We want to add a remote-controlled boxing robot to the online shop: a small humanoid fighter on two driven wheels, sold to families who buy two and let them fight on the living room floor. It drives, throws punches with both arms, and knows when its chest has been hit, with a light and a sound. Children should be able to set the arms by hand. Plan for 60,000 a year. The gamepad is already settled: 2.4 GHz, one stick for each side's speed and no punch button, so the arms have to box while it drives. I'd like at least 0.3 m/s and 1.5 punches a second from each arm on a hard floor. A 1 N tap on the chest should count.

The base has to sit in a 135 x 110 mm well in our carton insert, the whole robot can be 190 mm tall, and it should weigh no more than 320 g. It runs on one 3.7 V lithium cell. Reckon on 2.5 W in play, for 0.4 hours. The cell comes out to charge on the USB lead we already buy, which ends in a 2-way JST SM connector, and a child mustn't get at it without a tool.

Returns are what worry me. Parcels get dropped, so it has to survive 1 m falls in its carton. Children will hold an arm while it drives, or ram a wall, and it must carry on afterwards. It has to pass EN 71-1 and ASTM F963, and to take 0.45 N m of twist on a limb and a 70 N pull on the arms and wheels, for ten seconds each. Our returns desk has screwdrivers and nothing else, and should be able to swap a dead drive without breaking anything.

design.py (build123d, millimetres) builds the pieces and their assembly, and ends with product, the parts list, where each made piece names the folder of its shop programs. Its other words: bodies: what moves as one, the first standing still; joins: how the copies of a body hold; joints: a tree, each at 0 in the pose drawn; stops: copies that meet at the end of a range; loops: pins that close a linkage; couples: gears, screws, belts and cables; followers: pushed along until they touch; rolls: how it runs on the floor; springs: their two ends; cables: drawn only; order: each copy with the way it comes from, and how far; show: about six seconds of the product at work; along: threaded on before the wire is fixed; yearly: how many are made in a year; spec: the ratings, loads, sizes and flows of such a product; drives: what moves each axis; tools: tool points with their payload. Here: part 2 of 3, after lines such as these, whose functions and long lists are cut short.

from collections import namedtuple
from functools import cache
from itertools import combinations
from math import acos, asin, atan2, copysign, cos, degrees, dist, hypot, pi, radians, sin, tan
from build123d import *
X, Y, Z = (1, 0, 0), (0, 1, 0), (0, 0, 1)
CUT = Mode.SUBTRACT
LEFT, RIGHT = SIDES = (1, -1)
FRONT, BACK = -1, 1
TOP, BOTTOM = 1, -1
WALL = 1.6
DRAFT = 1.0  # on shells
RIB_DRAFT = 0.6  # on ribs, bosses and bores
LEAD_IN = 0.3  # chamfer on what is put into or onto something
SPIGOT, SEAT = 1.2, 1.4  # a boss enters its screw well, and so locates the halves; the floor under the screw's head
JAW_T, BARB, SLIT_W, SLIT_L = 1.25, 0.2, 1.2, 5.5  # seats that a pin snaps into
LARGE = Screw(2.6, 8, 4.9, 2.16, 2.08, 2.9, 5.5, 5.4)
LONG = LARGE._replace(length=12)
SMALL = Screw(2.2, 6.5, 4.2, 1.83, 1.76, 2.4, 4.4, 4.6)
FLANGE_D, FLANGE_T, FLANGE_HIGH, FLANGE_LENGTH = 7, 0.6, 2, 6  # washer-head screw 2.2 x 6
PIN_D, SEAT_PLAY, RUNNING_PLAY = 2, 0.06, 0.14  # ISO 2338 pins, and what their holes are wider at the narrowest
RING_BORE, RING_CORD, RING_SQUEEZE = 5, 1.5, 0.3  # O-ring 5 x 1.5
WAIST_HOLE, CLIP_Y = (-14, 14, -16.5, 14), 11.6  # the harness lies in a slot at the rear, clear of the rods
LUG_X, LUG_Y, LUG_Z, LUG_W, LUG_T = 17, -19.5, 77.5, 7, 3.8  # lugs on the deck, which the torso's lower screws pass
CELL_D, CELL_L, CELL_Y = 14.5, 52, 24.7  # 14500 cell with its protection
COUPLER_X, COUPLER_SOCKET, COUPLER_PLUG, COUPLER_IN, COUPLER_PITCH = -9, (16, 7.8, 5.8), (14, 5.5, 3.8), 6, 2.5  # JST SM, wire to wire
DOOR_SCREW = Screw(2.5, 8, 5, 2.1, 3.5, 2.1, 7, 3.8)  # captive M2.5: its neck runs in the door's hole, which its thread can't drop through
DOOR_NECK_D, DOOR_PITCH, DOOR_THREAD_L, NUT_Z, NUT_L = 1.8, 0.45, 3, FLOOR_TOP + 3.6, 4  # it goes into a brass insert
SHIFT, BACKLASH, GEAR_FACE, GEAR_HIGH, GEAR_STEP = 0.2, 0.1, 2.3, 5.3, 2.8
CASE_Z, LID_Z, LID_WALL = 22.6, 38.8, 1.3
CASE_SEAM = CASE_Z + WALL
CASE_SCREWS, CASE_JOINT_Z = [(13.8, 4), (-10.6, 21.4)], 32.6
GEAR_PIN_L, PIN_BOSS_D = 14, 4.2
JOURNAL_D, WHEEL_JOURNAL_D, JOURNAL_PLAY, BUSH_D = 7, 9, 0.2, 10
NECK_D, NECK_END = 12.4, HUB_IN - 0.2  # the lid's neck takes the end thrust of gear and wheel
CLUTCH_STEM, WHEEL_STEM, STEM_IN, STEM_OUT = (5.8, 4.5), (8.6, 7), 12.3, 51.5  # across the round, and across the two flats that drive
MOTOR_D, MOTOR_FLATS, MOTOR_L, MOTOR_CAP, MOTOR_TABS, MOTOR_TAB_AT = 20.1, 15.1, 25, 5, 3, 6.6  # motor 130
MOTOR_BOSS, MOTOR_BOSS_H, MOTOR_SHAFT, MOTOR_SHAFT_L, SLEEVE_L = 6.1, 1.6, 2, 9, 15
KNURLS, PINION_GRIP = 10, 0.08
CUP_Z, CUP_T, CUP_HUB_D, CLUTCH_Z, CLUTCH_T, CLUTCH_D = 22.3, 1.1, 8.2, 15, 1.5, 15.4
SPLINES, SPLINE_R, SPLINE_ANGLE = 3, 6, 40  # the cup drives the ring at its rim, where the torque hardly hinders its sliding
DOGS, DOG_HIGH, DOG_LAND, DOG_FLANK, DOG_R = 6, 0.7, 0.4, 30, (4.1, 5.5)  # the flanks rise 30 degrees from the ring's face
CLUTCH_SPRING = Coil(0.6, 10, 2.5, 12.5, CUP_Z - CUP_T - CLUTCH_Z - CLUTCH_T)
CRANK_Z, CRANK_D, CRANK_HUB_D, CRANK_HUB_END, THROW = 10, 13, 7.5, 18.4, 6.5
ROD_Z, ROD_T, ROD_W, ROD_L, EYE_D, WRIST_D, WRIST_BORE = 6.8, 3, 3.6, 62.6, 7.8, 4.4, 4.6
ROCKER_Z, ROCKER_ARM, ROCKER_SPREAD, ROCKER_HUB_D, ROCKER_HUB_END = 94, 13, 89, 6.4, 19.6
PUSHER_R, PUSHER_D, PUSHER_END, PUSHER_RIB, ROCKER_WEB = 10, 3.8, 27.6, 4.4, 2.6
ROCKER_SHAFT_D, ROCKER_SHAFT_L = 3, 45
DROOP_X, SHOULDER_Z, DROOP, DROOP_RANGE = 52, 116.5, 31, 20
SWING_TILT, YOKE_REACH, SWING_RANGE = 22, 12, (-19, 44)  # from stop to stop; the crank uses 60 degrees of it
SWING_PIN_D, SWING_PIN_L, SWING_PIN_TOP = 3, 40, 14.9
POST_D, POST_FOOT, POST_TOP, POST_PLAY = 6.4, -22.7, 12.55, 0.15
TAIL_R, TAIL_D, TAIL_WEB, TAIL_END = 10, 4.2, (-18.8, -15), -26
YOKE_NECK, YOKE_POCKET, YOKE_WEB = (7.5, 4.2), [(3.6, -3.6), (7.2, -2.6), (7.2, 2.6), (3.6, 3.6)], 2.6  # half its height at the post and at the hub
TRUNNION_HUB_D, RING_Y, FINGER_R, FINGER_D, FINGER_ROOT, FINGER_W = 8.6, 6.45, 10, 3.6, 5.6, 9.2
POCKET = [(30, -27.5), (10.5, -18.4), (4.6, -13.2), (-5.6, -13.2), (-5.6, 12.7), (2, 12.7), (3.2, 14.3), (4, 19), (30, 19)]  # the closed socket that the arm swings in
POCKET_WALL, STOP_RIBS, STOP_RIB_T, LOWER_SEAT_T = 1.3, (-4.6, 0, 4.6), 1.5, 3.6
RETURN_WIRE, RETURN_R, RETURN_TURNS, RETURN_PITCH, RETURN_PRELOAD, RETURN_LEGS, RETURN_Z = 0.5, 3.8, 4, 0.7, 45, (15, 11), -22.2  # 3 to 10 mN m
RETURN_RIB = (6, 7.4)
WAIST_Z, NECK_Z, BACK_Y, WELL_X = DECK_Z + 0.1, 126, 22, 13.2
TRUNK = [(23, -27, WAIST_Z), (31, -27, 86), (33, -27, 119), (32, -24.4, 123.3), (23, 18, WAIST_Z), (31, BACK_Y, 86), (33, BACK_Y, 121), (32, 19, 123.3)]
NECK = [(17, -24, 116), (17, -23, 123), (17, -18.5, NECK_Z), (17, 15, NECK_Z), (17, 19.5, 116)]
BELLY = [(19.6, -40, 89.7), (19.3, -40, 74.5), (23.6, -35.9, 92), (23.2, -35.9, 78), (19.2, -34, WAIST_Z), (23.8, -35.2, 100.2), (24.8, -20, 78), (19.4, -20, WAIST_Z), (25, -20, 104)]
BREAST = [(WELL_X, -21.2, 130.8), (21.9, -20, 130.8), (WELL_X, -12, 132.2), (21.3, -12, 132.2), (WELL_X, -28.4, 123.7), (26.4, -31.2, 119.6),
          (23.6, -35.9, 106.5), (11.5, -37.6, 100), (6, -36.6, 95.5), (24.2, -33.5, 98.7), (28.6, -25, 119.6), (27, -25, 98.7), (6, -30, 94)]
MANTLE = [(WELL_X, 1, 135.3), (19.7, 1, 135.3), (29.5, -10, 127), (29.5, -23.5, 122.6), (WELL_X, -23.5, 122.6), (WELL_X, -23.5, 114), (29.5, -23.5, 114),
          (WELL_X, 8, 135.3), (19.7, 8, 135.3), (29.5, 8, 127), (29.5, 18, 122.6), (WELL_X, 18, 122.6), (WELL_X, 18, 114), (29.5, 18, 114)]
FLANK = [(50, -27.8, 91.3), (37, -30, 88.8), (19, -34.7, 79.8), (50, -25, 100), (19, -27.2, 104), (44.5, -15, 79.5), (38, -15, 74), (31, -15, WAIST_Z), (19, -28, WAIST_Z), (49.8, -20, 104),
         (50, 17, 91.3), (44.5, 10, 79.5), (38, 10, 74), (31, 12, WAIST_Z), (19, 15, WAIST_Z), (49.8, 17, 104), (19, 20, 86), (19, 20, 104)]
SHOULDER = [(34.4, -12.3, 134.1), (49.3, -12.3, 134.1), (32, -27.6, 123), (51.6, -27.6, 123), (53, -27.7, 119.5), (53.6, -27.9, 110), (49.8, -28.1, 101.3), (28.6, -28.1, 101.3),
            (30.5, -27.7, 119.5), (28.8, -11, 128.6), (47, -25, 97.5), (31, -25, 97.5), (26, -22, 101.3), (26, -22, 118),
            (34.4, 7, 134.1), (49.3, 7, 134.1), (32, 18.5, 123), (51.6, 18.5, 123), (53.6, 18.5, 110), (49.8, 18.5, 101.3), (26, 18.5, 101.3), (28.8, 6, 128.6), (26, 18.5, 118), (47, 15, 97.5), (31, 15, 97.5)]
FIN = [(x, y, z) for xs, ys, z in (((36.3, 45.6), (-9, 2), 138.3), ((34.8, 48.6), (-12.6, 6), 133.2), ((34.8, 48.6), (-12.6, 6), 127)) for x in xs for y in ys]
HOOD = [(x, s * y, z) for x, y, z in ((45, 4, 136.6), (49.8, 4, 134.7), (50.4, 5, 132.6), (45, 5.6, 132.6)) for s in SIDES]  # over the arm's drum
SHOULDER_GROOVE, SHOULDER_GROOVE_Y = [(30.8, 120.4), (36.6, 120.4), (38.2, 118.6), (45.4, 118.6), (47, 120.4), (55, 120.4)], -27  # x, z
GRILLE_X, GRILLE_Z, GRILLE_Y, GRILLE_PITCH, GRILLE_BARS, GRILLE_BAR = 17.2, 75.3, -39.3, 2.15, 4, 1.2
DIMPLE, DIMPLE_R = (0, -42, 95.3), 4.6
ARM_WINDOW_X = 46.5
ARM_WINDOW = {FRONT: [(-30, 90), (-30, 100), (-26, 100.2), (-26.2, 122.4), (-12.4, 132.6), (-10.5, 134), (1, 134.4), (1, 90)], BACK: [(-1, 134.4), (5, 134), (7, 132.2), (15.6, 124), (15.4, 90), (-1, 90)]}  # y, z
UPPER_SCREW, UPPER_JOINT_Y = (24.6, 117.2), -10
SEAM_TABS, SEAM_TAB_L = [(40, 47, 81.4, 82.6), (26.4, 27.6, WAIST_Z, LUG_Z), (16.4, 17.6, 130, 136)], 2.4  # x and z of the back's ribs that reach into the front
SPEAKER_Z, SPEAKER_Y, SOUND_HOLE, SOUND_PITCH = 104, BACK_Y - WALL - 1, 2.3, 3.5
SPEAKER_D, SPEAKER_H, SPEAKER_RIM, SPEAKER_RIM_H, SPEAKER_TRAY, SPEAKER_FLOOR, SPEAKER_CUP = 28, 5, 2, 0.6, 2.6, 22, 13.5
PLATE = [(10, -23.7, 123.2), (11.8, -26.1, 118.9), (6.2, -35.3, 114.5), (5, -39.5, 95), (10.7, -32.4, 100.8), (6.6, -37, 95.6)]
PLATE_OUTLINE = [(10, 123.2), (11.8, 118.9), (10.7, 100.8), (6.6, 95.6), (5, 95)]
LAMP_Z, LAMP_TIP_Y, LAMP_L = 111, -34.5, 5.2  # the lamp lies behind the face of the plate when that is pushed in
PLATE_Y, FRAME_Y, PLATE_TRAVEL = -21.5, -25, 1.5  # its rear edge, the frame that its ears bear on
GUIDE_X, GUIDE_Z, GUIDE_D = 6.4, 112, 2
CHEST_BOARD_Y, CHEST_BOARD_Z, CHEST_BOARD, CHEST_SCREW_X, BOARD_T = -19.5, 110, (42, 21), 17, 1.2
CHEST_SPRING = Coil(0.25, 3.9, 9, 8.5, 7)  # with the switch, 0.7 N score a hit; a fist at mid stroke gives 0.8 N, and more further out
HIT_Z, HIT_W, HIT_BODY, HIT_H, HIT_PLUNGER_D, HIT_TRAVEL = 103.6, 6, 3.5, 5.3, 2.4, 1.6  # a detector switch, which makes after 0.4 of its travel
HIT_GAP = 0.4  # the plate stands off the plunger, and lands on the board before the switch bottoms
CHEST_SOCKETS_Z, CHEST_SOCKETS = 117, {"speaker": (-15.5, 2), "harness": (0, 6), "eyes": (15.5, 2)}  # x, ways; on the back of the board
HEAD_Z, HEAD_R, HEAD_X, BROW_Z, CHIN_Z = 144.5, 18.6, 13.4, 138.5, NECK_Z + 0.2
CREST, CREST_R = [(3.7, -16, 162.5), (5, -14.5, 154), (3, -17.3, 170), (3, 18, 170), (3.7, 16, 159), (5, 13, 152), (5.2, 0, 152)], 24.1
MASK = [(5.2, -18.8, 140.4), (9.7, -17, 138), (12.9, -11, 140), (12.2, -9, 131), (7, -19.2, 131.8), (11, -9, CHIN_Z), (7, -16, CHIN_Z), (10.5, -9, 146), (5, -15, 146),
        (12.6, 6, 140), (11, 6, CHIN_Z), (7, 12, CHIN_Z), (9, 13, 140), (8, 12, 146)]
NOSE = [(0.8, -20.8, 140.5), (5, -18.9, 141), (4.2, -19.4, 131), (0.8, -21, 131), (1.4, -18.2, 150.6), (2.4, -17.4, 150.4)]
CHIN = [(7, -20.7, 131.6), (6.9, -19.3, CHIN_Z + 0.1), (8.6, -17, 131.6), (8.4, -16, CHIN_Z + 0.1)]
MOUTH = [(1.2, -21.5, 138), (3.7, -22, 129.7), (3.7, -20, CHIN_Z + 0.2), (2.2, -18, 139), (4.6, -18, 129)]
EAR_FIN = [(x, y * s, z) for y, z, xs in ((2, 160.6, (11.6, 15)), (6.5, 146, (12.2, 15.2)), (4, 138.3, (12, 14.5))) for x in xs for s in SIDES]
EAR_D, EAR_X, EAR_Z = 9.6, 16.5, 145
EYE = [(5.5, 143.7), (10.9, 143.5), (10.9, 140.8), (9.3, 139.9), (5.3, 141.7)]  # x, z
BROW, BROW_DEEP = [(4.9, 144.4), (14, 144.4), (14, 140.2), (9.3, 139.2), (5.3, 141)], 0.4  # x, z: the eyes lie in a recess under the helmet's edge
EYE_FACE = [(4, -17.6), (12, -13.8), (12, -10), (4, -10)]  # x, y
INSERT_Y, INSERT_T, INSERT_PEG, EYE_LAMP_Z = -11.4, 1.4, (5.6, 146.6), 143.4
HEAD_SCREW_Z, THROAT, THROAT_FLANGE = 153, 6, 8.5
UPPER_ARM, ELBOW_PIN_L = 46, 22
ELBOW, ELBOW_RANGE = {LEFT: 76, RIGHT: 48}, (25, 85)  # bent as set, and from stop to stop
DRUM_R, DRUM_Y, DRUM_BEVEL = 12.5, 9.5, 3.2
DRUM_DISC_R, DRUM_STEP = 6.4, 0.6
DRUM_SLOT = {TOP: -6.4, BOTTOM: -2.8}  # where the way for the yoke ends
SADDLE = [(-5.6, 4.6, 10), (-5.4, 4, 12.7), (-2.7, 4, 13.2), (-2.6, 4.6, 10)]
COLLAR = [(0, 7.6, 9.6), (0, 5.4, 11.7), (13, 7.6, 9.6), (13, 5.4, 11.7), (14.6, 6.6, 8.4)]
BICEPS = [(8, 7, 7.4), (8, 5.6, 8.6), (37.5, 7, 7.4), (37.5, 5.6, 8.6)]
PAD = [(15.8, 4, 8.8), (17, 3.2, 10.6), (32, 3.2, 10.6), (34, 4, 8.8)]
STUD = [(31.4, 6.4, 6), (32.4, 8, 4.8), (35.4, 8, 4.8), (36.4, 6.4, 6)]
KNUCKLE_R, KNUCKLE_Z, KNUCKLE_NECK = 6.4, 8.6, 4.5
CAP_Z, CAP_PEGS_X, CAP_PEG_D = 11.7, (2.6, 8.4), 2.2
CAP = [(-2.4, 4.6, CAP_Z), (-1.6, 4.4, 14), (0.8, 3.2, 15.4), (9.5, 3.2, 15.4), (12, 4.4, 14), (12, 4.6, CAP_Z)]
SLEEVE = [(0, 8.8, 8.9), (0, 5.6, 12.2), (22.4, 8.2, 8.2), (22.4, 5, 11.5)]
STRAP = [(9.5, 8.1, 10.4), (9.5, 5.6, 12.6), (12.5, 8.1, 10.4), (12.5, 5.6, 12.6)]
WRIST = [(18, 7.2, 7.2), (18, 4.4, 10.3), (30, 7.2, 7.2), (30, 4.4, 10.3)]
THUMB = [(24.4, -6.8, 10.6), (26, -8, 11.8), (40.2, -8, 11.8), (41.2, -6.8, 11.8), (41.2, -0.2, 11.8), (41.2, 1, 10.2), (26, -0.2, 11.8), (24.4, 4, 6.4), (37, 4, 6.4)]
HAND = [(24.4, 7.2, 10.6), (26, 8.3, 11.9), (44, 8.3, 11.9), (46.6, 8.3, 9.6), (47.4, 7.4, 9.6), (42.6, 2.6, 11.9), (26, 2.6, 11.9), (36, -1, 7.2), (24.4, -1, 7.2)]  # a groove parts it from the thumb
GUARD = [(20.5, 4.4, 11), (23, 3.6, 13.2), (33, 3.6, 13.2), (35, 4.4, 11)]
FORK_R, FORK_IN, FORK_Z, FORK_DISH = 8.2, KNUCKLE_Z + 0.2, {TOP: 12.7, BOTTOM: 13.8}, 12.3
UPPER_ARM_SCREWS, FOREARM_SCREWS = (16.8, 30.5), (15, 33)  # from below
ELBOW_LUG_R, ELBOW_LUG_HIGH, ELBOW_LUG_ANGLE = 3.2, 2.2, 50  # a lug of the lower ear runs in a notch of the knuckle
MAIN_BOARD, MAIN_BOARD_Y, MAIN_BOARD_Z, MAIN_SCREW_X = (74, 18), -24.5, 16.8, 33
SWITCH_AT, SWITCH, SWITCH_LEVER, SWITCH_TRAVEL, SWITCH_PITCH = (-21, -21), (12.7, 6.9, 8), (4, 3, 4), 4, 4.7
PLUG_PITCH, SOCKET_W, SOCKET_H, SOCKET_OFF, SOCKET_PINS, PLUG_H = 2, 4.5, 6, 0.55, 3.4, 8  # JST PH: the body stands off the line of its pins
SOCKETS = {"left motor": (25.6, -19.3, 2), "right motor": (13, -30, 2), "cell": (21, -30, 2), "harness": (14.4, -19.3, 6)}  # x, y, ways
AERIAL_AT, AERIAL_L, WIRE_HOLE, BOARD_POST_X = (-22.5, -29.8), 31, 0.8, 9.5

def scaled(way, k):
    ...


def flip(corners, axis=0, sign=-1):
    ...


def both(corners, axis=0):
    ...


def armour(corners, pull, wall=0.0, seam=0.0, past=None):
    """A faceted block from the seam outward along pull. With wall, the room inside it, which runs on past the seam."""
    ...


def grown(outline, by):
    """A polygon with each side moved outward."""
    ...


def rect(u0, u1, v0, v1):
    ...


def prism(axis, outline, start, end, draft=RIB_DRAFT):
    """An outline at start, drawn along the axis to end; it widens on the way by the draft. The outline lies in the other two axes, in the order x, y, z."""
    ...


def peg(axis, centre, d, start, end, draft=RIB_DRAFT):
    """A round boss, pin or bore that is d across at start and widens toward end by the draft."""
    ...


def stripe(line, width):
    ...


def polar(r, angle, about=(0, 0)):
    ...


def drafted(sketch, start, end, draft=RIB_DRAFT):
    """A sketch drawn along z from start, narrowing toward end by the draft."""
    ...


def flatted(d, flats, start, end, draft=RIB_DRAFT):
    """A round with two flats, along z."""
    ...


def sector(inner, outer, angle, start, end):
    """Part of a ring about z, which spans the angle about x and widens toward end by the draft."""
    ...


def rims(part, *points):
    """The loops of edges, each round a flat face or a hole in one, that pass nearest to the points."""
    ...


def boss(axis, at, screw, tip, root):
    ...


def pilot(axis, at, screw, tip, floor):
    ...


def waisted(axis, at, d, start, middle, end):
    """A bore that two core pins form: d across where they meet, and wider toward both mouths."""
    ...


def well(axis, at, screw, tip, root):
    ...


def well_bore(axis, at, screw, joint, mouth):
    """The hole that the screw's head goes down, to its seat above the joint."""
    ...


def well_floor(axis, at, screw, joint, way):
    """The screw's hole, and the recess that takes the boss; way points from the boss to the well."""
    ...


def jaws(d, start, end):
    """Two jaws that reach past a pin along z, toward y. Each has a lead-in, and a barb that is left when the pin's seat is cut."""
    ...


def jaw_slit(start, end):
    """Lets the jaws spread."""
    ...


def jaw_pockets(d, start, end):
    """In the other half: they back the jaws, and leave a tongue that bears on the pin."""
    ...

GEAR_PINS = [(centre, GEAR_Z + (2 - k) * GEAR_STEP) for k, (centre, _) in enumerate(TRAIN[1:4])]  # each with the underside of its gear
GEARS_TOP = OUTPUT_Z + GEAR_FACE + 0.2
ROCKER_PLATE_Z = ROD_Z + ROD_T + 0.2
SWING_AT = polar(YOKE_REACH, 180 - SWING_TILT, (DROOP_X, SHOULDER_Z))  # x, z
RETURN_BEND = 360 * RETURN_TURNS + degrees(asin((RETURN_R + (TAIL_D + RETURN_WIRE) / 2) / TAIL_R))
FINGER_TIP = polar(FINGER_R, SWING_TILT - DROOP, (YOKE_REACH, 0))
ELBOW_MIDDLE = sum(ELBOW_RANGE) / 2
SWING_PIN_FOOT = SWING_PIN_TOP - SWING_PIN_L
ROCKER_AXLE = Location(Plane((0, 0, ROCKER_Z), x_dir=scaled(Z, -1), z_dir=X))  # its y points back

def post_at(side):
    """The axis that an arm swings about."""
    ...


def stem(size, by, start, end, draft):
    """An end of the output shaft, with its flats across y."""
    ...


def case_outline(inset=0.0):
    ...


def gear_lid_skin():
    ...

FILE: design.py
def make_gear_lid():
    with BuildPart() as room:
        add(drafted(case_outline(LID_WALL), CASE_SEAM, LID_Z - LID_WALL, DRAFT))
        add([peg(Z, centre, PIN_BOSS_D, under + GEAR_HIGH + 0.1, LID_Z) for centre, under in GEAR_PINS], mode=CUT)
        add(peg(Z, (0, 0), NECK_D, GEARS_TOP + 0.1, LID_Z), mode=CUT)
        add([well(Z, at, SMALL, CASE_JOINT_Z - SPIGOT, LID_Z) for at in CASE_SCREWS], mode=CUT)
    with BuildPart() as lid:
        add(gear_lid_skin())
        add(room.part, mode=CUT)
        add([peg(Z, centre, PIN_D + SEAT_PLAY, CASE_Z + 1.2 + GEAR_PIN_L, under) for centre, under in GEAR_PINS], mode=CUT)
        add(peg(Z, (0, 0), WHEEL_JOURNAL_D + JOURNAL_PLAY + 0.05, GEARS_TOP, NECK_END + 1, -RIB_DRAFT), mode=CUT)
        for at in CASE_SCREWS:
            add(well_floor(Z, at, SMALL, CASE_JOINT_Z, 1), mode=CUT)
        chamfer(rims(lid, (0, WHEEL_JOURNAL_D / 2, GEARS_TOP), *[(*centre, under + GEAR_HIGH) for centre, under in GEAR_PINS]), LEAD_IN)
    return lid.part


def dogs(inner, outer):
    """The clutch's V-teeth, which point inward from the ring's face."""
    foot = DOG_LAND / 2 + DOG_HIGH / tan(radians(DOG_FLANK))
    dog = prism(X, [(-foot, CLUTCH_Z), (-DOG_LAND / 2, CLUTCH_Z - DOG_HIGH), (DOG_LAND / 2, CLUTCH_Z - DOG_HIGH), (foot, CLUTCH_Z)], inner, outer, 0)
    return [dog.rotate(Axis.Z, 360 * (k + 0.5) / DOGS) for k in range(DOGS)]


def cup_bore():
    return stem(CLUTCH_STEM, 0.06, CUP_Z, CLUTCH_Z, -RIB_DRAFT)


def make_clutch_cup():
    """Fast on the shaft's flats; it seats the spring, and its splines drive the ring."""
    floor = CUP_Z - CUP_T
    with BuildPart() as cup:
        add([peg(Z, (0, 0), CLUTCH_D + 0.2, floor, CUP_Z, -DRAFT), peg(Z, (0, 0), CUP_HUB_D, CRANK_HUB_END + 0.3, floor)])
        spline = sector(SPLINE_R, CLUTCH_D / 2 - 0.1, SPLINE_ANGLE, CLUTCH_Z + 0.1, floor)
        with PolarLocations(0, SPLINES):
            add(spline)
        add(cup_bore(), mode=CUT)
        chamfer(rims(cup, (CLUTCH_STEM[0] / 2, 0, CUP_Z)), LEAD_IN)
    return cup.part


def make_clutch_ring():
    with BuildPart() as ring:
        add(peg(Z, (0, 0), CLUTCH_D, CLUTCH_Z, CLUTCH_Z + CLUTCH_T, -DRAFT))
        add(dogs(*DOG_R))
        notch = sector(SPLINE_R - 0.25, CLUTCH_D, SPLINE_ANGLE + 3, CLUTCH_Z, CLUTCH_Z + CLUTCH_T)
        with PolarLocations(0, SPLINES):
            add(notch, mode=CUT)
        add(peg(Z, (0, 0), CRANK_HUB_D + 0.3, CLUTCH_Z - 1, CLUTCH_Z + 3, 0), mode=CUT)
        chamfer(rims(ring, (0, 0, CLUTCH_Z + CLUTCH_T)), LEAD_IN)
    return ring.part


def crank_bore():
    return peg(Z, (0, 0), CLUTCH_STEM[0] - 0.06, STEM_IN, CRANK_HUB_END)


def make_crank():
    face = CLUTCH_Z - 0.1
    with BuildPart() as crank:
        add([peg(Z, (0, 0), CRANK_D, face, CRANK_Z, -DRAFT), peg(Z, (THROW, 0), WRIST_D + 1.4, face, CRANK_Z, -DRAFT)])
        add(peg(Z, (THROW, 0), WRIST_D, CRANK_Z, ROD_Z - 0.2, -RIB_DRAFT))
        add(dogs(2, CRANK_D), mode=CUT)
        add(peg(Z, (0, 0), CRANK_HUB_D, face - DOG_HIGH, CRANK_HUB_END, -RIB_DRAFT))
        add([crank_bore(), peg(Z, (0, 0), FLANGE_D + 0.3, STEM_IN, CRANK_Z - 1, DRAFT)], mode=CUT)
        add(pilot(Z, (THROW, 0), SMALL, ROD_Z - 1, face - 1.4), mode=CUT)
        chamfer(rims(crank, (THROW, WRIST_D / 2, ROD_Z - 0.2)), LEAD_IN)
    return crank.part


def make_rod():
    with BuildPart() as rod:
        with BuildSketch(Plane.XY.offset(ROD_Z)):
            with Locations((0, 0), (ROD_L, 0)):
                Circle(EYE_D / 2)
            with Locations((ROD_L / 2, 0)):
                Rectangle(ROD_L, ROD_W)
            Circle(WRIST_BORE / 2, mode=CUT)
        extrude(amount=ROD_T)
        add(peg(Z, (ROD_L, 0), WRIST_D, ROD_Z + ROD_T, ROCKER_PLATE_Z + ROD_T + 0.2, -RIB_DRAFT))
        add(pilot(Z, (ROD_L, 0), SMALL, ROD_Z, ROD_Z + 8), mode=CUT)
        chamfer(rims(rod, (0, WRIST_BORE / 2, ROD_Z + ROD_T), (ROD_L, WRIST_D / 2, ROCKER_PLATE_Z + ROD_T + 0.2)), LEAD_IN)
    return rod.part


def make_rocker(side):
    """A bell crank: its bar stands on y, and its eye and the bar's rib lie toward the front."""
    eye, face = polar(ROCKER_ARM, 90 + side * ROCKER_SPREAD), ROCKER_PLATE_Z + ROD_T
    rib = flip(rect(-PUSHER_RIB, 0, PUSHER_R - 1.1, PUSHER_R + 1.1), 0, side)
    with BuildPart() as rocker:
        with BuildSketch(Plane.XY.offset(ROCKER_PLATE_Z)):
            Circle(ROCKER_HUB_D / 2 + 0.6)
            with Locations(eye):
                Circle(EYE_D / 2)
            SlotCenterPoint(scaled(eye, 0.5), eye, ROCKER_HUB_D - 0.6)
            SlotCenterPoint((0, PUSHER_R / 2), (0, PUSHER_R), PUSHER_D + 0.6)
            Polygon(*grown(rib, 0.3)[::side], align=None)
            with Locations(eye):
                Circle(WRIST_BORE / 2, mode=CUT)
        extrude(amount=ROD_T)
        add([peg(Z, (0, 0), ROCKER_HUB_D, ROCKER_PLATE_Z, 0.1, -RIB_DRAFT), peg(Z, (0, 0), ROCKER_HUB_D, face, ROCKER_HUB_END, -RIB_DRAFT)])
        add(peg(Z, (0, PUSHER_R), PUSHER_D, face, PUSHER_END, -RIB_DRAFT))
        add(prism(Z, rect(-ROCKER_WEB / 2, ROCKER_WEB / 2, 0, PUSHER_R), face, ROCKER_HUB_END - 0.8, -RIB_DRAFT))
        taper = flip([(1, face), (-PUSHER_RIB - 1, face), (-PUSHER_RIB - 1, ROCKER_HUB_END - 2), (-1, PUSHER_END - 1), (1, PUSHER_END - 1)], 0, side)
        add(prism(Z, rib, face, PUSHER_END, -RIB_DRAFT) & prism(Y, taper, 0, 2 * PUSHER_R, 0))
        add(waisted(Z, (0, 0), ROCKER_SHAFT_D + RUNNING_PLAY, 0, ROCKER_PLATE_Z + ROD_T / 2, ROCKER_HUB_END), mode=CUT)
        chamfer(rims(rocker, (*eye, ROCKER_PLATE_Z), (0, 0, 0.1), (0, 0, ROCKER_HUB_END)), LEAD_IN)
    return rocker.part


def post_bores():
    return waisted(Z, (0, 0), SWING_PIN_D + RUNNING_PLAY, POST_FOOT, (POST_FOOT + POST_TOP) / 2, POST_TOP)


def make_yoke():
    hub, lean, tip = (YOKE_REACH, 0), SWING_TILT - DROOP, FINGER_TIP
    finger = [polar(d / 2, lean + turn, at) for d, turn, at in ((FINGER_ROOT, 90, hub), (FINGER_ROOT, -90, hub), (FINGER_D, -90, tip), (FINGER_D, 90, tip))]
    neck = [(0, -YOKE_NECK[0]), (YOKE_REACH, -YOKE_NECK[1]), (YOKE_REACH, YOKE_NECK[1]), (0, YOKE_NECK[0])]
    with BuildPart() as yoke:
        add([peg(Z, (0, 0), POST_D, POST_FOOT, POST_TOP, 0), peg(Z, (-TAIL_R, 0), TAIL_D, TAIL_END, TAIL_WEB[1], 0)])
        for s in SIDES:
            add([prism(Y, neck, 0, s * (POST_D / 2 - 0.1), -DRAFT), prism(Y, rect(-TAIL_R, 0, *TAIL_WEB), 0, s * (TAIL_D / 2 - 0.2), -DRAFT)])
            add([prism(Y, finger, 0, s * FINGER_W / 2, -RIB_DRAFT), peg(Y, tip, FINGER_D, 0, s * FINGER_W / 2, -RIB_DRAFT)])  # the finger limits the droop
            add([peg(Y, hub, TRUNNION_HUB_D, 0, s * (RING_Y - 1), -DRAFT), peg(Y, hub, RING_BORE, s * (RING_Y - 1), s * DRUM_Y, -RIB_DRAFT)])  # cross trunnions
            add(prism(Y, YOKE_POCKET, s * YOKE_WEB / 2, s * POST_D / 2, DRAFT), mode=CUT)
        add([*waisted(Y, hub, 2, -DRUM_Y, 0, DRUM_Y), *post_bores()], mode=CUT)
        chamfer(rims(yoke, (0, 0, POST_FOOT), (0, 0, POST_TOP), *[(YOKE_REACH, s * DRUM_Y, RING_BORE / 2) for s in SIDES]), LEAD_IN)
    return yoke.part


def return_path(side):
    """The torsion spring's wire: the torso's leg, the coil round the post, the tail's leg."""
    coil = Edge.make_helix(RETURN_PITCH, RETURN_PITCH * RETURN_BEND / 360, RETURN_R, lefthand=side == LEFT).rotate(Axis.Z, -90)
    start, end = (Vector((coil % k).X, (coil % k).Y).normalized() * RETURN_LEGS[k] for k in (0, 1))
    return [Edge.make_line(coil @ 0 - start, coil @ 0), coil, Edge.make_line(coil @ 1, coil @ 1 + end)]


def make_return_spring(side):
    path = Wire(return_path(side))
    with BuildPart() as spring:
        with BuildSketch(Plane(path @ 0, z_dir=path % 0)):
            Circle(RETURN_WIRE / 2)
        sweep(path=path)
    return spring.part


def coil_spring(coil):
    with BuildPart() as spring:
        with BuildSketch():
            Circle(coil.outer / 2)
            Circle(coil.outer / 2 - coil.wire, mode=CUT)
        extrude(amount=coil.fitted)
    return spring.part


def make_clutch_spring():
    return coil_spring(CLUTCH_SPRING)


def make_chest_spring():
    return coil_spring(CHEST_SPRING)


# ---------------------------------------------------------------- torso


@cache
def torso_body(half, wall=0.0):
    pull = scaled(Y, half)
    middle = [both(TRUNK), both(NECK)] + [both(BELLY)] * (half == FRONT)
    left = [armour(corners, pull, wall) for corners in [MANTLE, FLANK, SHOULDER, FIN] + [BREAST] * (half == FRONT) + [HOOD] * (not wall)]
    with BuildPart() as body:
        add([*[armour(corners, pull, wall) for corners in middle], *left, *[block.mirror(Plane.YZ) for block in left]])
    return body.part


@cache
def torso_front_skin():
    gap = GRILLE_PITCH - GRILLE_BAR
    with BuildPart() as grille:
        add(prism(Y, rect(-GRILLE_X, GRILLE_X, GRILLE_Z, GRILLE_Z + GRILLE_BARS * GRILLE_PITCH + gap), GRILLE_Y, -41, 5))
        for k in range(GRILLE_BARS):
            z = GRILLE_Z + gap + k * GRILLE_PITCH
            add(prism(Y, rect(0.7 - GRILLE_X, GRILLE_X - 0.7, z, z + GRILLE_BAR), GRILLE_Y + 0.01, -41, -5), mode=CUT)
    with BuildPart() as skin:
        add(torso_body(FRONT))
        add(grille.part, mode=CUT)
        add([prism(Y, flip(stripe(SHOULDER_GROOVE, 0.8), 0, s), SHOULDER_GROOVE_Y, -29, 8) for s in SIDES], mode=CUT)
        with Locations(DIMPLE):
            Sphere(DIMPLE_R, rotation=(0, 0, -90), mode=CUT)
    return skin.part


def torso_screws():
    """Place, joint and screw of each of the four."""
    return [((s * LUG_X, LUG_Z), LUG_Y + LUG_T / 2, LONG) for s in SIDES] + [((s * UPPER_SCREW[0], UPPER_SCREW[1]), UPPER_JOINT_Y, LARGE) for s in SIDES]


def waist_ties(thick, end):
    """Ribs through a waist screw's boss or well: upright, and across to the flank."""
    return [rect(LUG_X - 0.6, LUG_X + 0.6, WAIST_Z, LUG_Z + 12), rect(LUG_X, end, LUG_Z - thick / 2, LUG_Z + thick / 2)]


def in_shoulders(*shapes):
    """What is drawn about the left yoke's post, at both shoulders."""
    left = [post_at(LEFT) * shape for shape in shapes]
    return [*left, *[shape.mirror(Plane.YZ) for shape in left]]


def torso_ribs(half):
    """What both halves have: the walls of the arms' sockets, seats for the yokes' pins and for the rockers' shaft, and ties from the sockets to the screws."""
    root, seat = half * 42, POST_FOOT - POST_PLAY
    jaw = (SWING_PIN_D + SEAT_PLAY) / 2 + JAW_T
    wide, bar = (jaw, jaw) if half == FRONT else (jaw + 1.4, ROCKER_SHAFT_D / 2 - BARB - 0.1)  # the back closes round the shoulder's jaws, and reaches between the shaft's
    outlines = [grown(POCKET, POCKET_WALL), rect(POCKET[3][0] - 1, wide, POST_TOP + 1, SWING_PIN_TOP + 3), rect(-wide, wide, seat - LOWER_SEAT_T, seat)]
    ribs = [prism(Y, outline, 0, root) for outline in outlines]
    start = -RETURN_R - RETURN_WIRE / 2 - 0.02 if half == FRONT else 0.2
    ribs.append(prism(Y, rect(0, 24, seat - 2.4, seat - 1), start, root))  # ties the lower seat to the flank
    if half == FRONT:  # pushing the yoke home winds its spring against the end of this rib
        ribs.append(prism(Y, rect(*RETURN_RIB, seat - 2, TAIL_WEB[1]), start, root))
    ribs = in_shoulders(*ribs)
    x, z = UPPER_SCREW
    for s in SIDES:
        ribs.append(prism(Y, flip(rect(ROCKER_HUB_END + 0.2, ROCKER_SHAFT_L / 2 + 1.3, ROCKER_Z - bar, ROCKER_Z + bar), 0, s), 0, root))
        ribs.append(prism(Y, flip(rect(x, SWING_AT[0], z - 0.6, z + 0.6), 0, s), 1 if half == BACK else UPPER_JOINT_Y - SPIGOT - 0.5, root))
    return ribs


def arm_sockets(half):
    """The room that each arm swings in, and its window. Ribs take the drum's face at the end of the swing."""
    swing = SWING_RANGE[half == FRONT]
    face = [polar(DRUM_Y, half * 90 - swing, polar(u, -swing)) for u in (-20, 40)]
    beyond = prism(Z, [*face, *[(u, half * 60) for u, _ in face[::-1]]], -20, 20, 0)
    ribs = [prism(Y, rect(-10, 20, w - STOP_RIB_T / 2, w + STOP_RIB_T / 2), 0, half * 42) & beyond for w in STOP_RIBS]
    with BuildPart() as room:
        add([torso_body(half, WALL), prism(X, ARM_WINDOW[half], ARM_WINDOW_X, 60, 0)])
        add(post_at(LEFT) * prism(Y, POCKET, 0, half * 42, -RIB_DRAFT), mode=Mode.INTERSECT)
        add([post_at(LEFT) * rib for rib in ribs], mode=CUT)
    return [room.part, room.part.mirror(Plane.YZ)]


def pin_seats():
    """Place, pin and extent of the seats that keep the yokes and rockers in the front until the back is on."""
    seats = [(ROCKER_AXLE, ROCKER_SHAFT_D, *sorted((s * (ROCKER_HUB_END + 0.2), s * (ROCKER_SHAFT_L / 2 + 0.1)))) for s in SIDES]
    return seats + [(post_at(s), SWING_PIN_D, SWING_PIN_FOOT - 0.1, POST_FOOT - POST_PLAY) for s in SIDES]

def torso_openings(half):
    """The seats of shaft and pins, the posts' ways through the sockets' floors, the neck and the waist."""
    cuts = [peg(X, (0, ROCKER_Z), ROCKER_SHAFT_D + SEAT_PLAY, -ROCKER_SHAFT_L / 2 - 0.1, ROCKER_SHAFT_L / 2 + 0.1, 0)]
    cuts += in_shoulders(peg(Z, (0, 0), SWING_PIN_D + SEAT_PLAY, SWING_PIN_FOOT - 0.1, SWING_PIN_TOP + 0.1, 0), peg(Z, (0, 0), POST_D + 0.6, TAIL_WEB[0], 0, 0))
    neck = THROAT + 0.15
    cuts.append(prism(Z, both([(neck - 0.1, -neck), (neck, 0), (neck - 0.1, neck)])[:3] + flip([(neck - 0.1, neck), (neck, 0), (neck - 0.1, -neck)]), NECK_Z - 3, NECK_Z + 1, 0))
    lugs, rear = LUG_X + LUG_W / 2 + 0.3, WAIST_HOLE[3] + 2.8
    waist = [(lugs, LUG_Y - LUG_T / 2 - 0.3), (lugs + 0.4, 0), (lugs - 0.4, rear)]
    cuts.append(prism(Z, waist + flip(waist)[::-1], WAIST_Z - 1, WAIST_Z + WALL + 0.7, 0))
    return cuts


def plate_window(by):
    return grown(PLATE_OUTLINE + flip(PLATE_OUTLINE)[::-1], by)


def make_torso_front():
    lower_tip = LUG_Y - LUG_T / 2
    with BuildPart() as room:
        add(torso_body(FRONT, WALL))
        add(torso_ribs(FRONT), mode=CUT)
        add(prism(Y, plate_window(0.3 + WALL), FRAME_Y, -42), mode=CUT)  # frame round the chest plate
        add([boss(Y, at, screw, lower_tip if screw is LONG else joint, -42) for at, joint, screw in torso_screws()], mode=CUT)
        add([prism(Y, flip(tie, 0, s), lower_tip - 0.5, -42) for s in SIDES for tie in waist_ties(2.4, 32)], mode=CUT)
        add([prism(Y, flip(rect(LUG_X + 5, LUG_X + 6.2, WAIST_Z, LUG_Z + 3), 0, s), -1, -42) for s in SIDES], mode=CUT)  # stiffens the floor where it bears on the deck
        add([boss(Y, (s * CHEST_SCREW_X, CHEST_BOARD_Z), SMALL, CHEST_BOARD_Y, -42) for s in SIDES], mode=CUT)
        add([boss(Y, (0, LUG_Z), LONG, lower_tip, -42), prism(Y, rect(-0.6, 0.6, WAIST_Z, LUG_Z), lower_tip - 0.5, -42)], mode=CUT)
    with BuildPart() as front:
        add(torso_front_skin())
        add(room.part, mode=CUT)
        add(arm_sockets(FRONT), mode=CUT)
        for place, d, start, end in pin_seats():
            add([place * jaw for jaw in jaws(d, start, end)])
            add(place * jaw_slit(start - 1.4, end + 1.4), mode=CUT)
        add(pilot(Y, (0, LUG_Z), LONG, lower_tip, -37.5), mode=CUT)
        for opening in torso_openings(FRONT):
            add(opening, mode=CUT)
        add(prism(Y, plate_window(0.3), PLATE_Y + PLATE_TRAVEL + 0.3, -42, -RIB_DRAFT), mode=CUT)
        add([pilot(Y, at, screw, lower_tip if screw is LONG else joint, -37.5 if screw is LONG else -28) for at, joint, screw in torso_screws()], mode=CUT)
        add([pilot(Y, (s * CHEST_SCREW_X, CHEST_BOARD_Z), SMALL, CHEST_BOARD_Y, -32) for s in SIDES], mode=CUT)
    return front.part


def torso_wells():
    return [well_bore(Y, at, screw, joint, BACK_Y + 1) for at, joint, screw in torso_screws()]


def make_torso_back():
    wells = lambda root: [well(Y, at, screw, joint - SPIGOT * (screw is LARGE), root) for at, joint, screw in torso_screws()]
    tabs = [flip(rect(*tab), 0, s) for s in SIDES for tab in SEAM_TABS]
    with BuildPart() as room:
        add(torso_body(BACK, WALL))
        add([prism(Y, tab, 0, BACK_Y) for tab in tabs], mode=CUT)
        add(torso_ribs(BACK), mode=CUT)
        add(wells(BACK_Y), mode=CUT)
        add([prism(Y, flip(waist_ties(1.2, 42)[1], 0, s), 1, BACK_Y) for s in SIDES], mode=CUT)
        add(peg(Y, (0, SPEAKER_Z), SPEAKER_D + 2.6, SPEAKER_Y - 2, BACK_Y, DRAFT), mode=CUT)
    with BuildPart() as back:
        add(torso_body(BACK))
        add(room.part, mode=CUT)
        add(arm_sockets(BACK), mode=CUT)
        add([place * pocket for place, *seat in pin_seats() for pocket in jaw_pockets(*seat)], mode=CUT)
        for opening in torso_openings(BACK):
            add(opening, mode=CUT)
        add(wells(0))
        add([prism(Y, tab, 0, -SEAM_TAB_L, -RIB_DRAFT) & torso_body(FRONT, WALL + 0.1) for tab in tabs])
        add(torso_wells(), mode=CUT)
        for at, joint, screw in torso_screws():
            add(well_floor(Y, at, screw, joint, 1)[: 1 + (screw is LARGE)], mode=CUT)
        add([peg(Y, (0, SPEAKER_Z), SPEAKER_D + 0.15, SPEAKER_Y, SPEAKER_Y - 3, DRAFT), peg(Y, (0, SPEAKER_Z), SPEAKER_D - 4, BACK_Y - WALL, SPEAKER_Y - 1, DRAFT)], mode=CUT)
        sound = [(0, SPEAKER_Z)] + [polar(SOUND_PITCH * ring, 60 * k / ring, (0, SPEAKER_Z)) for ring in (1, 2, 3) for k in range(6 * ring)]
        add([peg(Y, at, SOUND_HOLE, BACK_Y - 2, BACK_Y + 1, 0) for at in sound], mode=CUT)
    return back.part


@cache
def chest_plate_skin():
    with BuildPart() as skin:
        add(armour(both(PLATE), scaled(Y, -1), seam=-PLATE_Y))
        add([prism(Y, flip(rect(10.6, 13.4, CHEST_BOARD_Z - 4, CHEST_BOARD_Z + 4), 0, s), PLATE_Y, FRAME_Y, -DRAFT) for s in SIDES])  # ears
    return skin.part


def make_chest_plate():
    spring_seat, shoulder = CHEST_BOARD_Y - CHEST_SPRING.fitted, CHEST_BOARD_Y - PLATE_TRAVEL
    with BuildPart() as room:
        add(armour(both(PLATE), scaled(Y, -1), WALL - 0.2, -PLATE_Y))
        add([peg(Y, (s * GUIDE_X, GUIDE_Z), CHEST_SPRING.outer + 0.1, spring_seat, -42) for s in SIDES], mode=CUT)
        add(peg(Y, (0, HIT_Z), HIT_PLUNGER_D + 0.4, CHEST_BOARD_Y - HIT_H - HIT_GAP, -42), mode=CUT)  # presses the hit switch
    with BuildPart() as plate:
        add(chest_plate_skin())
        add(room.part, mode=CUT)
        for s in SIDES:
            add([peg(Y, (s * GUIDE_X, GUIDE_Z), 3, shoulder, spring_seat), peg(Y, (s * GUIDE_X, GUIDE_Z), GUIDE_D, CHEST_BOARD_Y + BOARD_T + 0.8, shoulder)])
        add(peg(Y, (0, LAMP_Z), 3.6, -33, -40, 0), mode=CUT)
        chamfer(rims(plate, *[(s * GUIDE_X, CHEST_BOARD_Y + BOARD_T + 0.8, GUIDE_Z) for s in SIDES]), LEAD_IN)
    return plate.part


# ---------------------------------------------------------------- head


@cache
def head_body(half, wall=0.0):
    pull = scaled(Y, half)
    throat = [(THROAT, y, z) for y in (-THROAT, THROAT) for z in (NECK_Z - 3.6 - 2 * wall, CHIN_Z + 5)]
    with BuildPart() as body:
        with Locations((0, 0, HEAD_Z)):
            Sphere(HEAD_R - wall, rotation=(0, 0, -90 * half))
        add(prism(Y, rect(wall - HEAD_X, HEAD_X - wall, BROW_Z + wall, 170), -half * bool(wall), half * 20, -4), mode=Mode.INTERSECT)
        add([armour(both(corners), pull, wall) for corners in (MASK, throat)])
        add(armour(both(CREST), pull, wall) & peg(X, (0, HEAD_Z), 2 * (CREST_R - wall), -HEAD_X, HEAD_X, 0))
    return body.part


@cache
def head_skin(half):
    pull = scaled(Y, half)
    flange = [(THROAT_FLANGE, y, z) for y in (-THROAT_FLANGE, THROAT_FLANGE) for z in (NECK_Z - 3.6, NECK_Z - WALL - 0.1)]
    with BuildPart() as skin:
        add(head_body(half))
        if half == FRONT:
            add([prism(Y, flip(BROW, 0, s), -8, -22, DRAFT) - head_body(FRONT, BROW_DEEP) for s in SIDES], mode=CUT)
        add([armour(both(corners), pull) for corners in [flange] + [NOSE, CHIN, MOUTH] * (half == FRONT)])
        for s in SIDES:
            add(armour(flip(EAR_FIN, 0, s), pull))
            add(peg(X, (0, EAR_Z), EAR_D, s * EAR_X, s * 12.6, 12) & prism(Y, rect(-20, 20, 130, 160), 0, half * 20, 0))
    return skin.part


def ear_hollows():
    return [peg(X, (0, EAR_Z), EAR_D - 2 * WALL, s * (EAR_X - WALL), s * 10, 12) for s in SIDES]


def make_head_front():
    pegs = [(s * INSERT_PEG[0], INSERT_PEG[1]) for s in SIDES]
    with BuildPart() as room:
        add([head_body(FRONT, WALL), *ear_hollows()])
        add(boss(Y, (0, HEAD_SCREW_Z), SMALL, SPIGOT, -20), mode=CUT)
        add([peg(Y, at, 3.2, INSERT_Y, -20) for at in pegs], mode=CUT)
    with BuildPart() as head:
        add(head_skin(FRONT))
        add(room.part, mode=CUT)
        add(boss(Y, (0, HEAD_SCREW_Z), SMALL, SPIGOT, 0))
        add([peg(Y, at, 2, INSERT_Y, INSERT_Y + 2.2, 0) for at in pegs])
        add(pilot(Y, (0, HEAD_SCREW_Z), SMALL, SPIGOT, -14), mode=CUT)
        add([prism(Y, flip(grown(EYE, 0.15), 0, s), INSERT_Y + 3, -22, -RIB_DRAFT) for s in SIDES], mode=CUT)
    return head.part


def head_well():
    return well_bore(Y, (0, HEAD_SCREW_Z), SMALL, SPIGOT, 20)


def make_head_back():
    with BuildPart() as room:
        add([head_body(BACK, WALL), *ear_hollows()])
        add(well(Y, (0, HEAD_SCREW_Z), SMALL, 0, 20), mode=CUT)
    with BuildPart() as head:
        add(head_skin(BACK))
        add(room.part, mode=CUT)
        add([head_well(), *well_floor(Y, (0, HEAD_SCREW_Z), SMALL, SPIGOT, 1)], mode=CUT)
    return head.part


def make_eye_insert():
    outline = [(7, 140.6), (10.6, 141), (10.6, 143.6), (7.4, 148.6)]
    with BuildPart() as insert:
        add(prism(Y, outline + flip(outline)[::-1], INSERT_Y + INSERT_T, INSERT_Y, -DRAFT))
        for s in SIDES:
            add(prism(Y, flip(grown(EYE, -0.02), 0, s), INSERT_Y + INSERT_T, -20, -DRAFT) & prism(Z, flip(EYE_FACE, 0, s), 135, 150, 0))
            add(peg(Y, (s * INSERT_PEG[0], INSERT_PEG[1]), 2.1, INSERT_Y - 1, INSERT_Y + 3, 0), mode=CUT)
        add(peg(Y, (0, EYE_LAMP_Z), 3.1, INSERT_Y - 1, INSERT_Y + 3, 0), mode=CUT)
    return insert.part


# ---------------------------------------------------------------- arms


@cache
def upper_arm_body(half, wall=0.0):
    pull = scaled(Z, half)
    face = DRUM_Y - wall
    drum = [(0, face), (DRUM_DISC_R - wall / 2, face - 0.2), (DRUM_DISC_R + 0.3 - wall / 2, face - 0.2 - DRUM_STEP), (DRUM_R - DRUM_BEVEL - wall / 2, face - 0.3 - DRUM_STEP),
            (DRUM_R - wall, DRUM_Y - DRUM_BEVEL - wall / 2)]
    with BuildPart() as body:
        with BuildSketch(Plane.YZ):
            Polygon(*[(y, -half * r) for r, y in drum + flip(drum, 1)[::-1]], align=None)
        revolve(axis=Axis.Y)
        split(bisect_by=Plane((0, 0, 0), z_dir=pull))
        add([armour(flip(both(corners, 1), 2, half), pull, wall) for corners in [COLLAR, BICEPS] + [PAD] * (half == TOP)])
        if half == TOP and not wall:
            add([armour(both(corners, 1), pull) for corners in (STUD, SADDLE)])
        add(peg(Z, (UPPER_ARM, 0), 2 * (KNUCKLE_R - wall), 0, half * (KNUCKLE_Z - wall), -DRAFT))
        add(prism(Z, rect(33, UPPER_ARM, wall - KNUCKLE_NECK, KNUCKLE_NECK - wall), 0, half * (KNUCKLE_Z - wall), -DRAFT))
    return body.part


def arm_wells(places):
    return [well_bore(Z, (x, 0), SMALL, -SPIGOT, -14) for x in places]


def arm_posts(half, places, root=14):
    """Bosses in an upper half, screw wells in a lower one."""
    return [boss(Z, (x, 0), SMALL, -SPIGOT, root) if half == TOP else well(Z, (x, 0), SMALL, 0, -root) for x in places]


def arm_screw_holes(half, places, floor):
    if half == TOP:
        return [pilot(Z, (x, 0), SMALL, -SPIGOT, floor) for x in places]
    return arm_wells(places) + [hole for x in places for hole in well_floor(Z, (x, 0), SMALL, -SPIGOT, -1)]


def cap_holes():
    return [peg(Z, (x, 0), CAP_PEG_D + 0.1, CAP_Z - 3.4, CAP_Z + 2, 0) for x in CAP_PEGS_X]


def elbow_notch():
    """What the forearm's lug runs in, from stop to stop."""
    span = ELBOW_LUG_ANGLE + ELBOW_RANGE[1] - ELBOW_RANGE[0]
    return Pos(UPPER_ARM, 0) * sector(ELBOW_LUG_R - 0.3, KNUCKLE_R + 1, span, ELBOW_LUG_HIGH + 0.3 - KNUCKLE_Z, -KNUCKLE_Z - 1)


def make_upper_arm(half):
    stop = FINGER_R * sin(radians(DROOP_RANGE)) + FINGER_D / 2
    with BuildPart() as room:
        add(upper_arm_body(half, WALL))
        add(arm_posts(half, UPPER_ARM_SCREWS), mode=CUT)
        add(peg(Z, (UPPER_ARM, 0), PIN_BOSS_D, 0, half * 10), mode=CUT)
        add([prism(Z, flip(rect(-5.2, 5.2, RING_Y - 0.85, DRUM_Y), 1, s), 0, half * 14) for s in SIDES], mode=CUT)  # saddles for the O-rings
        x = FINGER_R * cos(radians(DROOP_RANGE))
        add([prism(Z, rib, half * stop, half * 14) for rib in (rect(x - 1, x + 1, -DRUM_Y, DRUM_Y), rect(x, UPPER_ARM_SCREWS[0], -0.7, 0.7))], mode=CUT)  # stop the yoke's finger
    with BuildPart() as arm:
        add(upper_arm_body(half))
        add(room.part, mode=CUT)
        if half == TOP:
            add(arm_posts(half, UPPER_ARM_SCREWS, 0))
            add(cap_holes(), mode=CUT)
        else:
            add(elbow_notch(), mode=CUT)
        add(arm_screw_holes(half, UPPER_ARM_SCREWS, KNUCKLE_Z - WALL), mode=CUT)
        add(peg(Z, (UPPER_ARM, 0), PIN_D + RUNNING_PLAY, half * KNUCKLE_Z, 0), mode=CUT)
        add(peg(Y, (0, 0), RING_BORE + 0.15, -11, 11, 0), mode=CUT)
        add(peg(Y, (0, 0), RING_BORE + 2 * (RING_CORD - RING_SQUEEZE), -RING_Y - 0.95, RING_Y + 0.95, 0), mode=CUT)
        add(prism(Z, rect(-14, DRUM_SLOT[half], -POST_D / 2 - 0.5, POST_D / 2 + 0.5), 0, half * 14, -RIB_DRAFT), mode=CUT)  # way for the yoke
    return arm.part


def shoulder_cap_skin():
    return armour(both(CAP, 1), Z, seam=CAP_Z)


def make_shoulder_cap():
    with BuildPart() as cap:
        add(shoulder_cap_skin())
        add(armour(both(CAP, 1), Z, 1.3, CAP_Z), mode=CUT)
        add(peg(Y, (0, 0), 2 * DRUM_R + 0.1, -6, 6, 0), mode=CUT)  # sits on the drum
        for x in CAP_PEGS_X:
            add([peg(Z, (x, 0), CAP_PEG_D, CAP_Z - 1.8, CAP_Z + 1, 0), peg(Z, (x, 0), CAP_PEG_D, CAP_Z + 1, CAP_Z + 3, DRAFT)])
        chamfer(rims(cap, *[(x, 0, CAP_Z - 1.8) for x in CAP_PEGS_X]), LEAD_IN)
    return cap.part


@cache
def forearm_body(side, half, wall=0.0):
    blocks = [both(SLEEVE, 1), both(WRIST, 1), HAND, THUMB] + ([both(GUARD, 1)] if half == TOP else [both(STRAP, 1)] * (not wall))
    with BuildPart() as body:
        add([armour(flip(flip(corners, 1, side), 2, half), scaled(Z, half), wall) for corners in blocks])
        if not wall:
            add(peg(Z, (0, 0), 2 * FORK_R, half * FORK_Z[half], 0, DRAFT))
        if half == BOTTOM and not wall:
            add(peg(Z, (0, 0), 2 * (FORK_R - WALL) - 0.6, -FORK_DISH, -FORK_Z[half] - 1, 10), mode=CUT)
    return body.part


def make_forearm(side, half):
    elbow = [(-10, 10), (0.2, 10), (0.2, 7), (1.7, 7), (KNUCKLE_R + 0.8, 2), (KNUCKLE_R + 0.8, -10), (-10, -10)]  # open behind and on the inner side, for the upper arm
    with BuildPart() as room:
        add(forearm_body(side, half, WALL))
        add(arm_posts(half, FOREARM_SCREWS), mode=CUT)
        add(peg(Z, (0, 0), 2 * KNUCKLE_R - 2.2, half * FORK_IN, half * 14, DRAFT), mode=CUT)
    with BuildPart() as arm:
        add(forearm_body(side, half))
        add(room.part, mode=CUT)
        add(prism(Z, flip(elbow, 1, side), half * FORK_IN, -half, RIB_DRAFT), mode=CUT)
        if half == TOP:
            add(arm_posts(half, FOREARM_SCREWS, 0))
            with BuildSketch(Plane.XY.offset(KNUCKLE_Z)):  # groove of the friction ring
                Circle(RING_BORE / 2 + RING_CORD + 0.3)
                Circle(RING_BORE / 2 - 0.1, mode=CUT)
            extrude(amount=RING_CORD - RING_SQUEEZE, mode=CUT)
        else:
            add(sector(ELBOW_LUG_R, KNUCKLE_R - 0.2, ELBOW_LUG_ANGLE, ELBOW_LUG_HIGH - KNUCKLE_Z, -FORK_IN - 2.2), rotation=(0, 0, side * ELBOW_MIDDLE))
            add(peg(Z, (0, 0), 2 * ELBOW_LUG_R - 0.8, -KNUCKLE_Z, -FORK_IN, 10))  # the friction ring presses the knuckle onto this seat
        add(arm_screw_holes(half, FOREARM_SCREWS, 10), mode=CUT)
        add(peg(Z, (0, 0), PIN_D + SEAT_PLAY, 0, half * (ELBOW_PIN_L / 2 + 0.1), 0), mode=CUT)
        chamfer(rims(arm, (0, 0, half * KNUCKLE_Z)), LEAD_IN)
    return arm.part


# ---------------------------------------------------------------- boards and bought parts


def board(size, holes):
    with BuildPart() as plate:
        with BuildSketch():
            RectangleRounded(*size, 1)
            for at, d in holes:
                with Locations(at):
                    Circle(d / 2, mode=CUT)
        extrude(amount=BOARD_T)
    return plate.part


def socket_length(ways):
    return PLUG_PITCH * (ways - 1) + 3.9


def pin_row(x, y, ways, pitch=PLUG_PITCH):
    return [(x + pitch * (k - (ways - 1) / 2), y) for k in range(ways)]


def make_main_board():
    holes = [((s * MAIN_SCREW_X, 0), SMALL.clear) for s in SIDES]
    holes += [(at, 1.6) for at in pin_row(SWITCH_AT[0], SWITCH_AT[1] - MAIN_BOARD_Y, 3, SWITCH_PITCH)]
    holes += [(at, WIRE_HOLE) for x, y, ways in SOCKETS.values() for at in pin_row(x, y - MAIN_BOARD_Y, ways)]
    return board(MAIN_BOARD, [*holes, ((AERIAL_AT[0], AERIAL_AT[1] - MAIN_BOARD_Y), WIRE_HOLE)])


def make_chest_board():
    holes = [((s * CHEST_SCREW_X, 0), SMALL.clear) for s in SIDES] + [((s * GUIDE_X, GUIDE_Z - CHEST_BOARD_Z), GUIDE_D + 0.3) for s in SIDES]
    holes += [(at, 0.9) for at in pin_row(0, LAMP_Z - CHEST_BOARD_Z, 2, 2.54)]
    holes += [(at, WIRE_HOLE) for x, ways in CHEST_SOCKETS.values() for at in pin_row(x, CHEST_SOCKETS_Z - CHEST_BOARD_Z, ways)]
    return board(CHEST_BOARD, holes)


def make_screw(screw):
    with BuildPart() as part:
        with BuildSketch(Plane.XZ):
            r, h = screw.head / 2, screw.high
            Polygon((0, -screw.length), (0.1 * screw.d, -screw.length), (screw.d / 2, 0.8 * screw.d - screw.length), (screw.d / 2, 0), (r, 0), (r, 0.58 * h), (0.67 * r, h), (0, h), align=None)
        revolve(axis=Axis.Z)
        with Locations((0, 0, screw.high)), PolarLocations(0, 2, angular_range=180):
            Box(screw.d, 0.5, screw.high, mode=CUT)
    return part.part


def make_flange_screw():
    with BuildPart() as part:
        add(make_screw(SMALL._replace(length=FLANGE_LENGTH, high=FLANGE_HIGH)))
        add(peg(Z, (0, 0), FLANGE_D, 0, FLANGE_T, 0))
    return part.part


def make_captive_screw():
    screw, neck = DOOR_SCREW, DOOR_THREAD_L - DOOR_SCREW.length
    with BuildPart() as part:
        with BuildSketch(Plane.XZ):
            r, h, tip = screw.head / 2, screw.high, -screw.length
            Polygon((0, tip), (screw.d / 2 - 0.3, tip), (screw.d / 2, tip + 0.3), (screw.d / 2, neck), (DOOR_NECK_D / 2, neck), (DOOR_NECK_D / 2, 0), (r, 0), (r, 0.45 * h), (0.6 * r, h), (0, h), align=None)
        revolve(axis=Axis.Z)
        with Locations((0, 0, screw.high)), PolarLocations(0, 2, angular_range=180):
            Box(screw.d, 0.5, screw.high, mode=CUT)
    return part.part


def make_door_nut():
    with BuildPart() as nut:
        add(peg(Z, (0, 0), DOOR_SCREW.pilot, 0, -NUT_L, 0))
        add(peg(Z, (0, 0), DOOR_SCREW.d, 0, -NUT_L, 0), mode=CUT)
    return nut.part


def make_pin(d, length):
    with BuildPart() as pin:
        add(peg(Z, (0, 0), d, 0, length, 0))
        chamfer(pin.edges().filter_by(GeomType.CIRCLE), d / 10)
    return pin.part


def make_o_ring():
    with BuildPart() as ring:
        Torus((RING_BORE + RING_CORD) / 2, RING_CORD / 2)
    return ring.part


def make_motor():
    with BuildPart() as motor:
        add(flatted(MOTOR_D, MOTOR_FLATS, 0, MOTOR_CAP - MOTOR_L, 0), rotation=(0, 0, 90))
        fillet(motor.faces().sort_by(Axis.Z)[-1].edges(), 0.9)
        add(flatted(MOTOR_D - 1, MOTOR_FLATS - 1, MOTOR_CAP - MOTOR_L, -MOTOR_L, 0), rotation=(0, 0, 90))
        add(peg(Z, (0, 0), MOTOR_BOSS, -MOTOR_L - MOTOR_TABS / 2, MOTOR_BOSS_H, 0))
        add(peg(Z, (0, 0), MOTOR_SHAFT + 0.04, -2.6, MOTOR_BOSS_H, 0), mode=CUT)
        add([prism(Z, rect(s * MOTOR_TAB_AT - 0.2, s * MOTOR_TAB_AT + 0.2, -1, 1), -MOTOR_L, -MOTOR_L - MOTOR_TABS, 0) for s in SIDES])
    return motor.part


def make_motor_shaft():
    with BuildPart() as shaft:
        add(peg(Z, (0, 0), MOTOR_SHAFT, -2.5, MOTOR_SHAFT_L, 0))
        chamfer(shaft.edges().group_by(Axis.Z)[-1], 0.2)
        with BuildSketch(Plane.XY.offset(MOTOR_BOSS_H + 0.4)), PolarLocations(MOTOR_SHAFT / 2, KNURLS):
            RegularPolygon(0.14, 4)
        extrude(amount=GEAR_STEP + 0.4, mode=CUT)
    return shaft.part


def make_cell():
    with BuildPart() as cell:
        add(peg(Z, (0, 0), CELL_D, 0, CELL_L, 0))
        fillet(cell.edges().filter_by(GeomType.CIRCLE), 0.8)
    return cell.part


def make_socket(ways):
    with BuildPart() as socket:
        add(prism(Z, rect(-socket_length(ways) / 2, socket_length(ways) / 2, SOCKET_OFF - SOCKET_W / 2, SOCKET_OFF + SOCKET_W / 2), 0, SOCKET_H, 0))
        add(prism(Z, plug_outline(ways, 0.02), 1.5, SOCKET_H, 0), mode=CUT)
        add([peg(Z, at, 0.6, 0, -SOCKET_PINS, 0) for at in pin_row(0, 0, ways)])
    return socket.part


def plug_outline(ways, play=0.0):
    """A plug's section, with the rib that keys it."""
    half = socket_length(ways) / 2 - 0.6
    section = [(-half, -1.6), (half, -1.6), (half, 1.1), (0.6, 1.1), (0.6, 1.7), (-0.6, 1.7), (-0.6, 1.1), (-half, 1.1)]
    return grown([(u, v + SOCKET_OFF) for u, v in section], play)


def make_plug(ways):
    with BuildPart() as plug:
        add(prism(Z, plug_outline(ways, 0.03), 1.5, SOCKET_H, 0))
        add(prism(Z, rect(-socket_length(ways) / 2, socket_length(ways) / 2, SOCKET_OFF - 1.9, SOCKET_OFF + 1.9), SOCKET_H, PLUG_H, 0))
    return plug.part


def make_cell_socket():
    """The robot's half of the cell's connector, along x from its mouth; the plug's latch hooks over its nib."""
    length, wide, high = COUPLER_SOCKET
    with BuildPart() as socket:
        Box(*COUPLER_SOCKET, align=(Align.MIN, Align.CENTER, Align.CENTER))
        Box(COUPLER_IN, COUPLER_PLUG[1] + 0.04, COUPLER_PLUG[2] + 0.04, align=(Align.MIN, Align.CENTER, Align.CENTER), mode=CUT)
        add(prism(Y, [(1, high / 2), (3, high / 2), (3, high / 2 + 0.6), (2.4, high / 2 + 0.6)], -1, 1, 0))
        add([peg(X, (s * COUPLER_PITCH / 2, 0), 1.6, length - 3, length, 0) for s in SIDES], mode=CUT)
    return socket.part


def make_cell_plug():
    length, wide, high = COUPLER_PLUG
    back, over = COUPLER_IN - length, COUPLER_SOCKET[2] / 2 + 0.05
    latch = [(-3, high / 2), (-1.4, high / 2), (-1.4, over + 0.6), (3.1, over + 0.6), (3.1, over), (4.4, over + 0.7), (4.4, over + 1.4), (back + 1, over + 1.4), (back + 1, over + 0.6), (-3, over + 0.6)]
    with BuildPart() as plug:
        with Locations((back, 0, 0)):
            Box(*COUPLER_PLUG, align=(Align.MIN, Align.CENTER, Align.CENTER))
        add(prism(Y, latch, -1.6, 1.6, 0))
        add([peg(X, (s * COUPLER_PITCH / 2, 0), 1.6, back, back + 3, 0) for s in SIDES], mode=CUT)
    return plug.part


def make_slide_switch():
    with BuildPart() as body:
        Box(*SWITCH, align=(Align.CENTER, Align.CENTER, Align.MIN))
        with Locations((0, 0, SWITCH[2])):
            Box(SWITCH_LEVER[0] + SWITCH_TRAVEL, SWITCH_LEVER[1] + 0.2, 2, mode=CUT)
        with Locations(*[(x, y, -1.2) for x, y in pin_row(0, 0, 3, SWITCH_PITCH)]):
            Box(1.2, 0.4, 4)
    return body.part


def make_switch_lever():
    with BuildPart() as lever:
        with Locations((-SWITCH_TRAVEL / 2, 0, SWITCH[2] - 0.95)):
            Box(*SWITCH_LEVER[:2], SWITCH_LEVER[2] + 0.95, align=(Align.CENTER, Align.CENTER, Align.MIN))
    return lever.part


def make_hit_switch():
    with BuildPart() as body:
        Box(HIT_W, HIT_W, HIT_BODY, align=(Align.CENTER, Align.CENTER, Align.MIN))
        with Locations((0, 0, 0.15)), GridLocations(0, 4.5, 1, 2):
            Box(HIT_W + 3, 0.7, 0.3)
        add(peg(Z, (0, 0), HIT_PLUNGER_D + 0.1, HIT_BODY - 1.2 - HIT_TRAVEL, HIT_H, 0), mode=CUT)
    return body.part
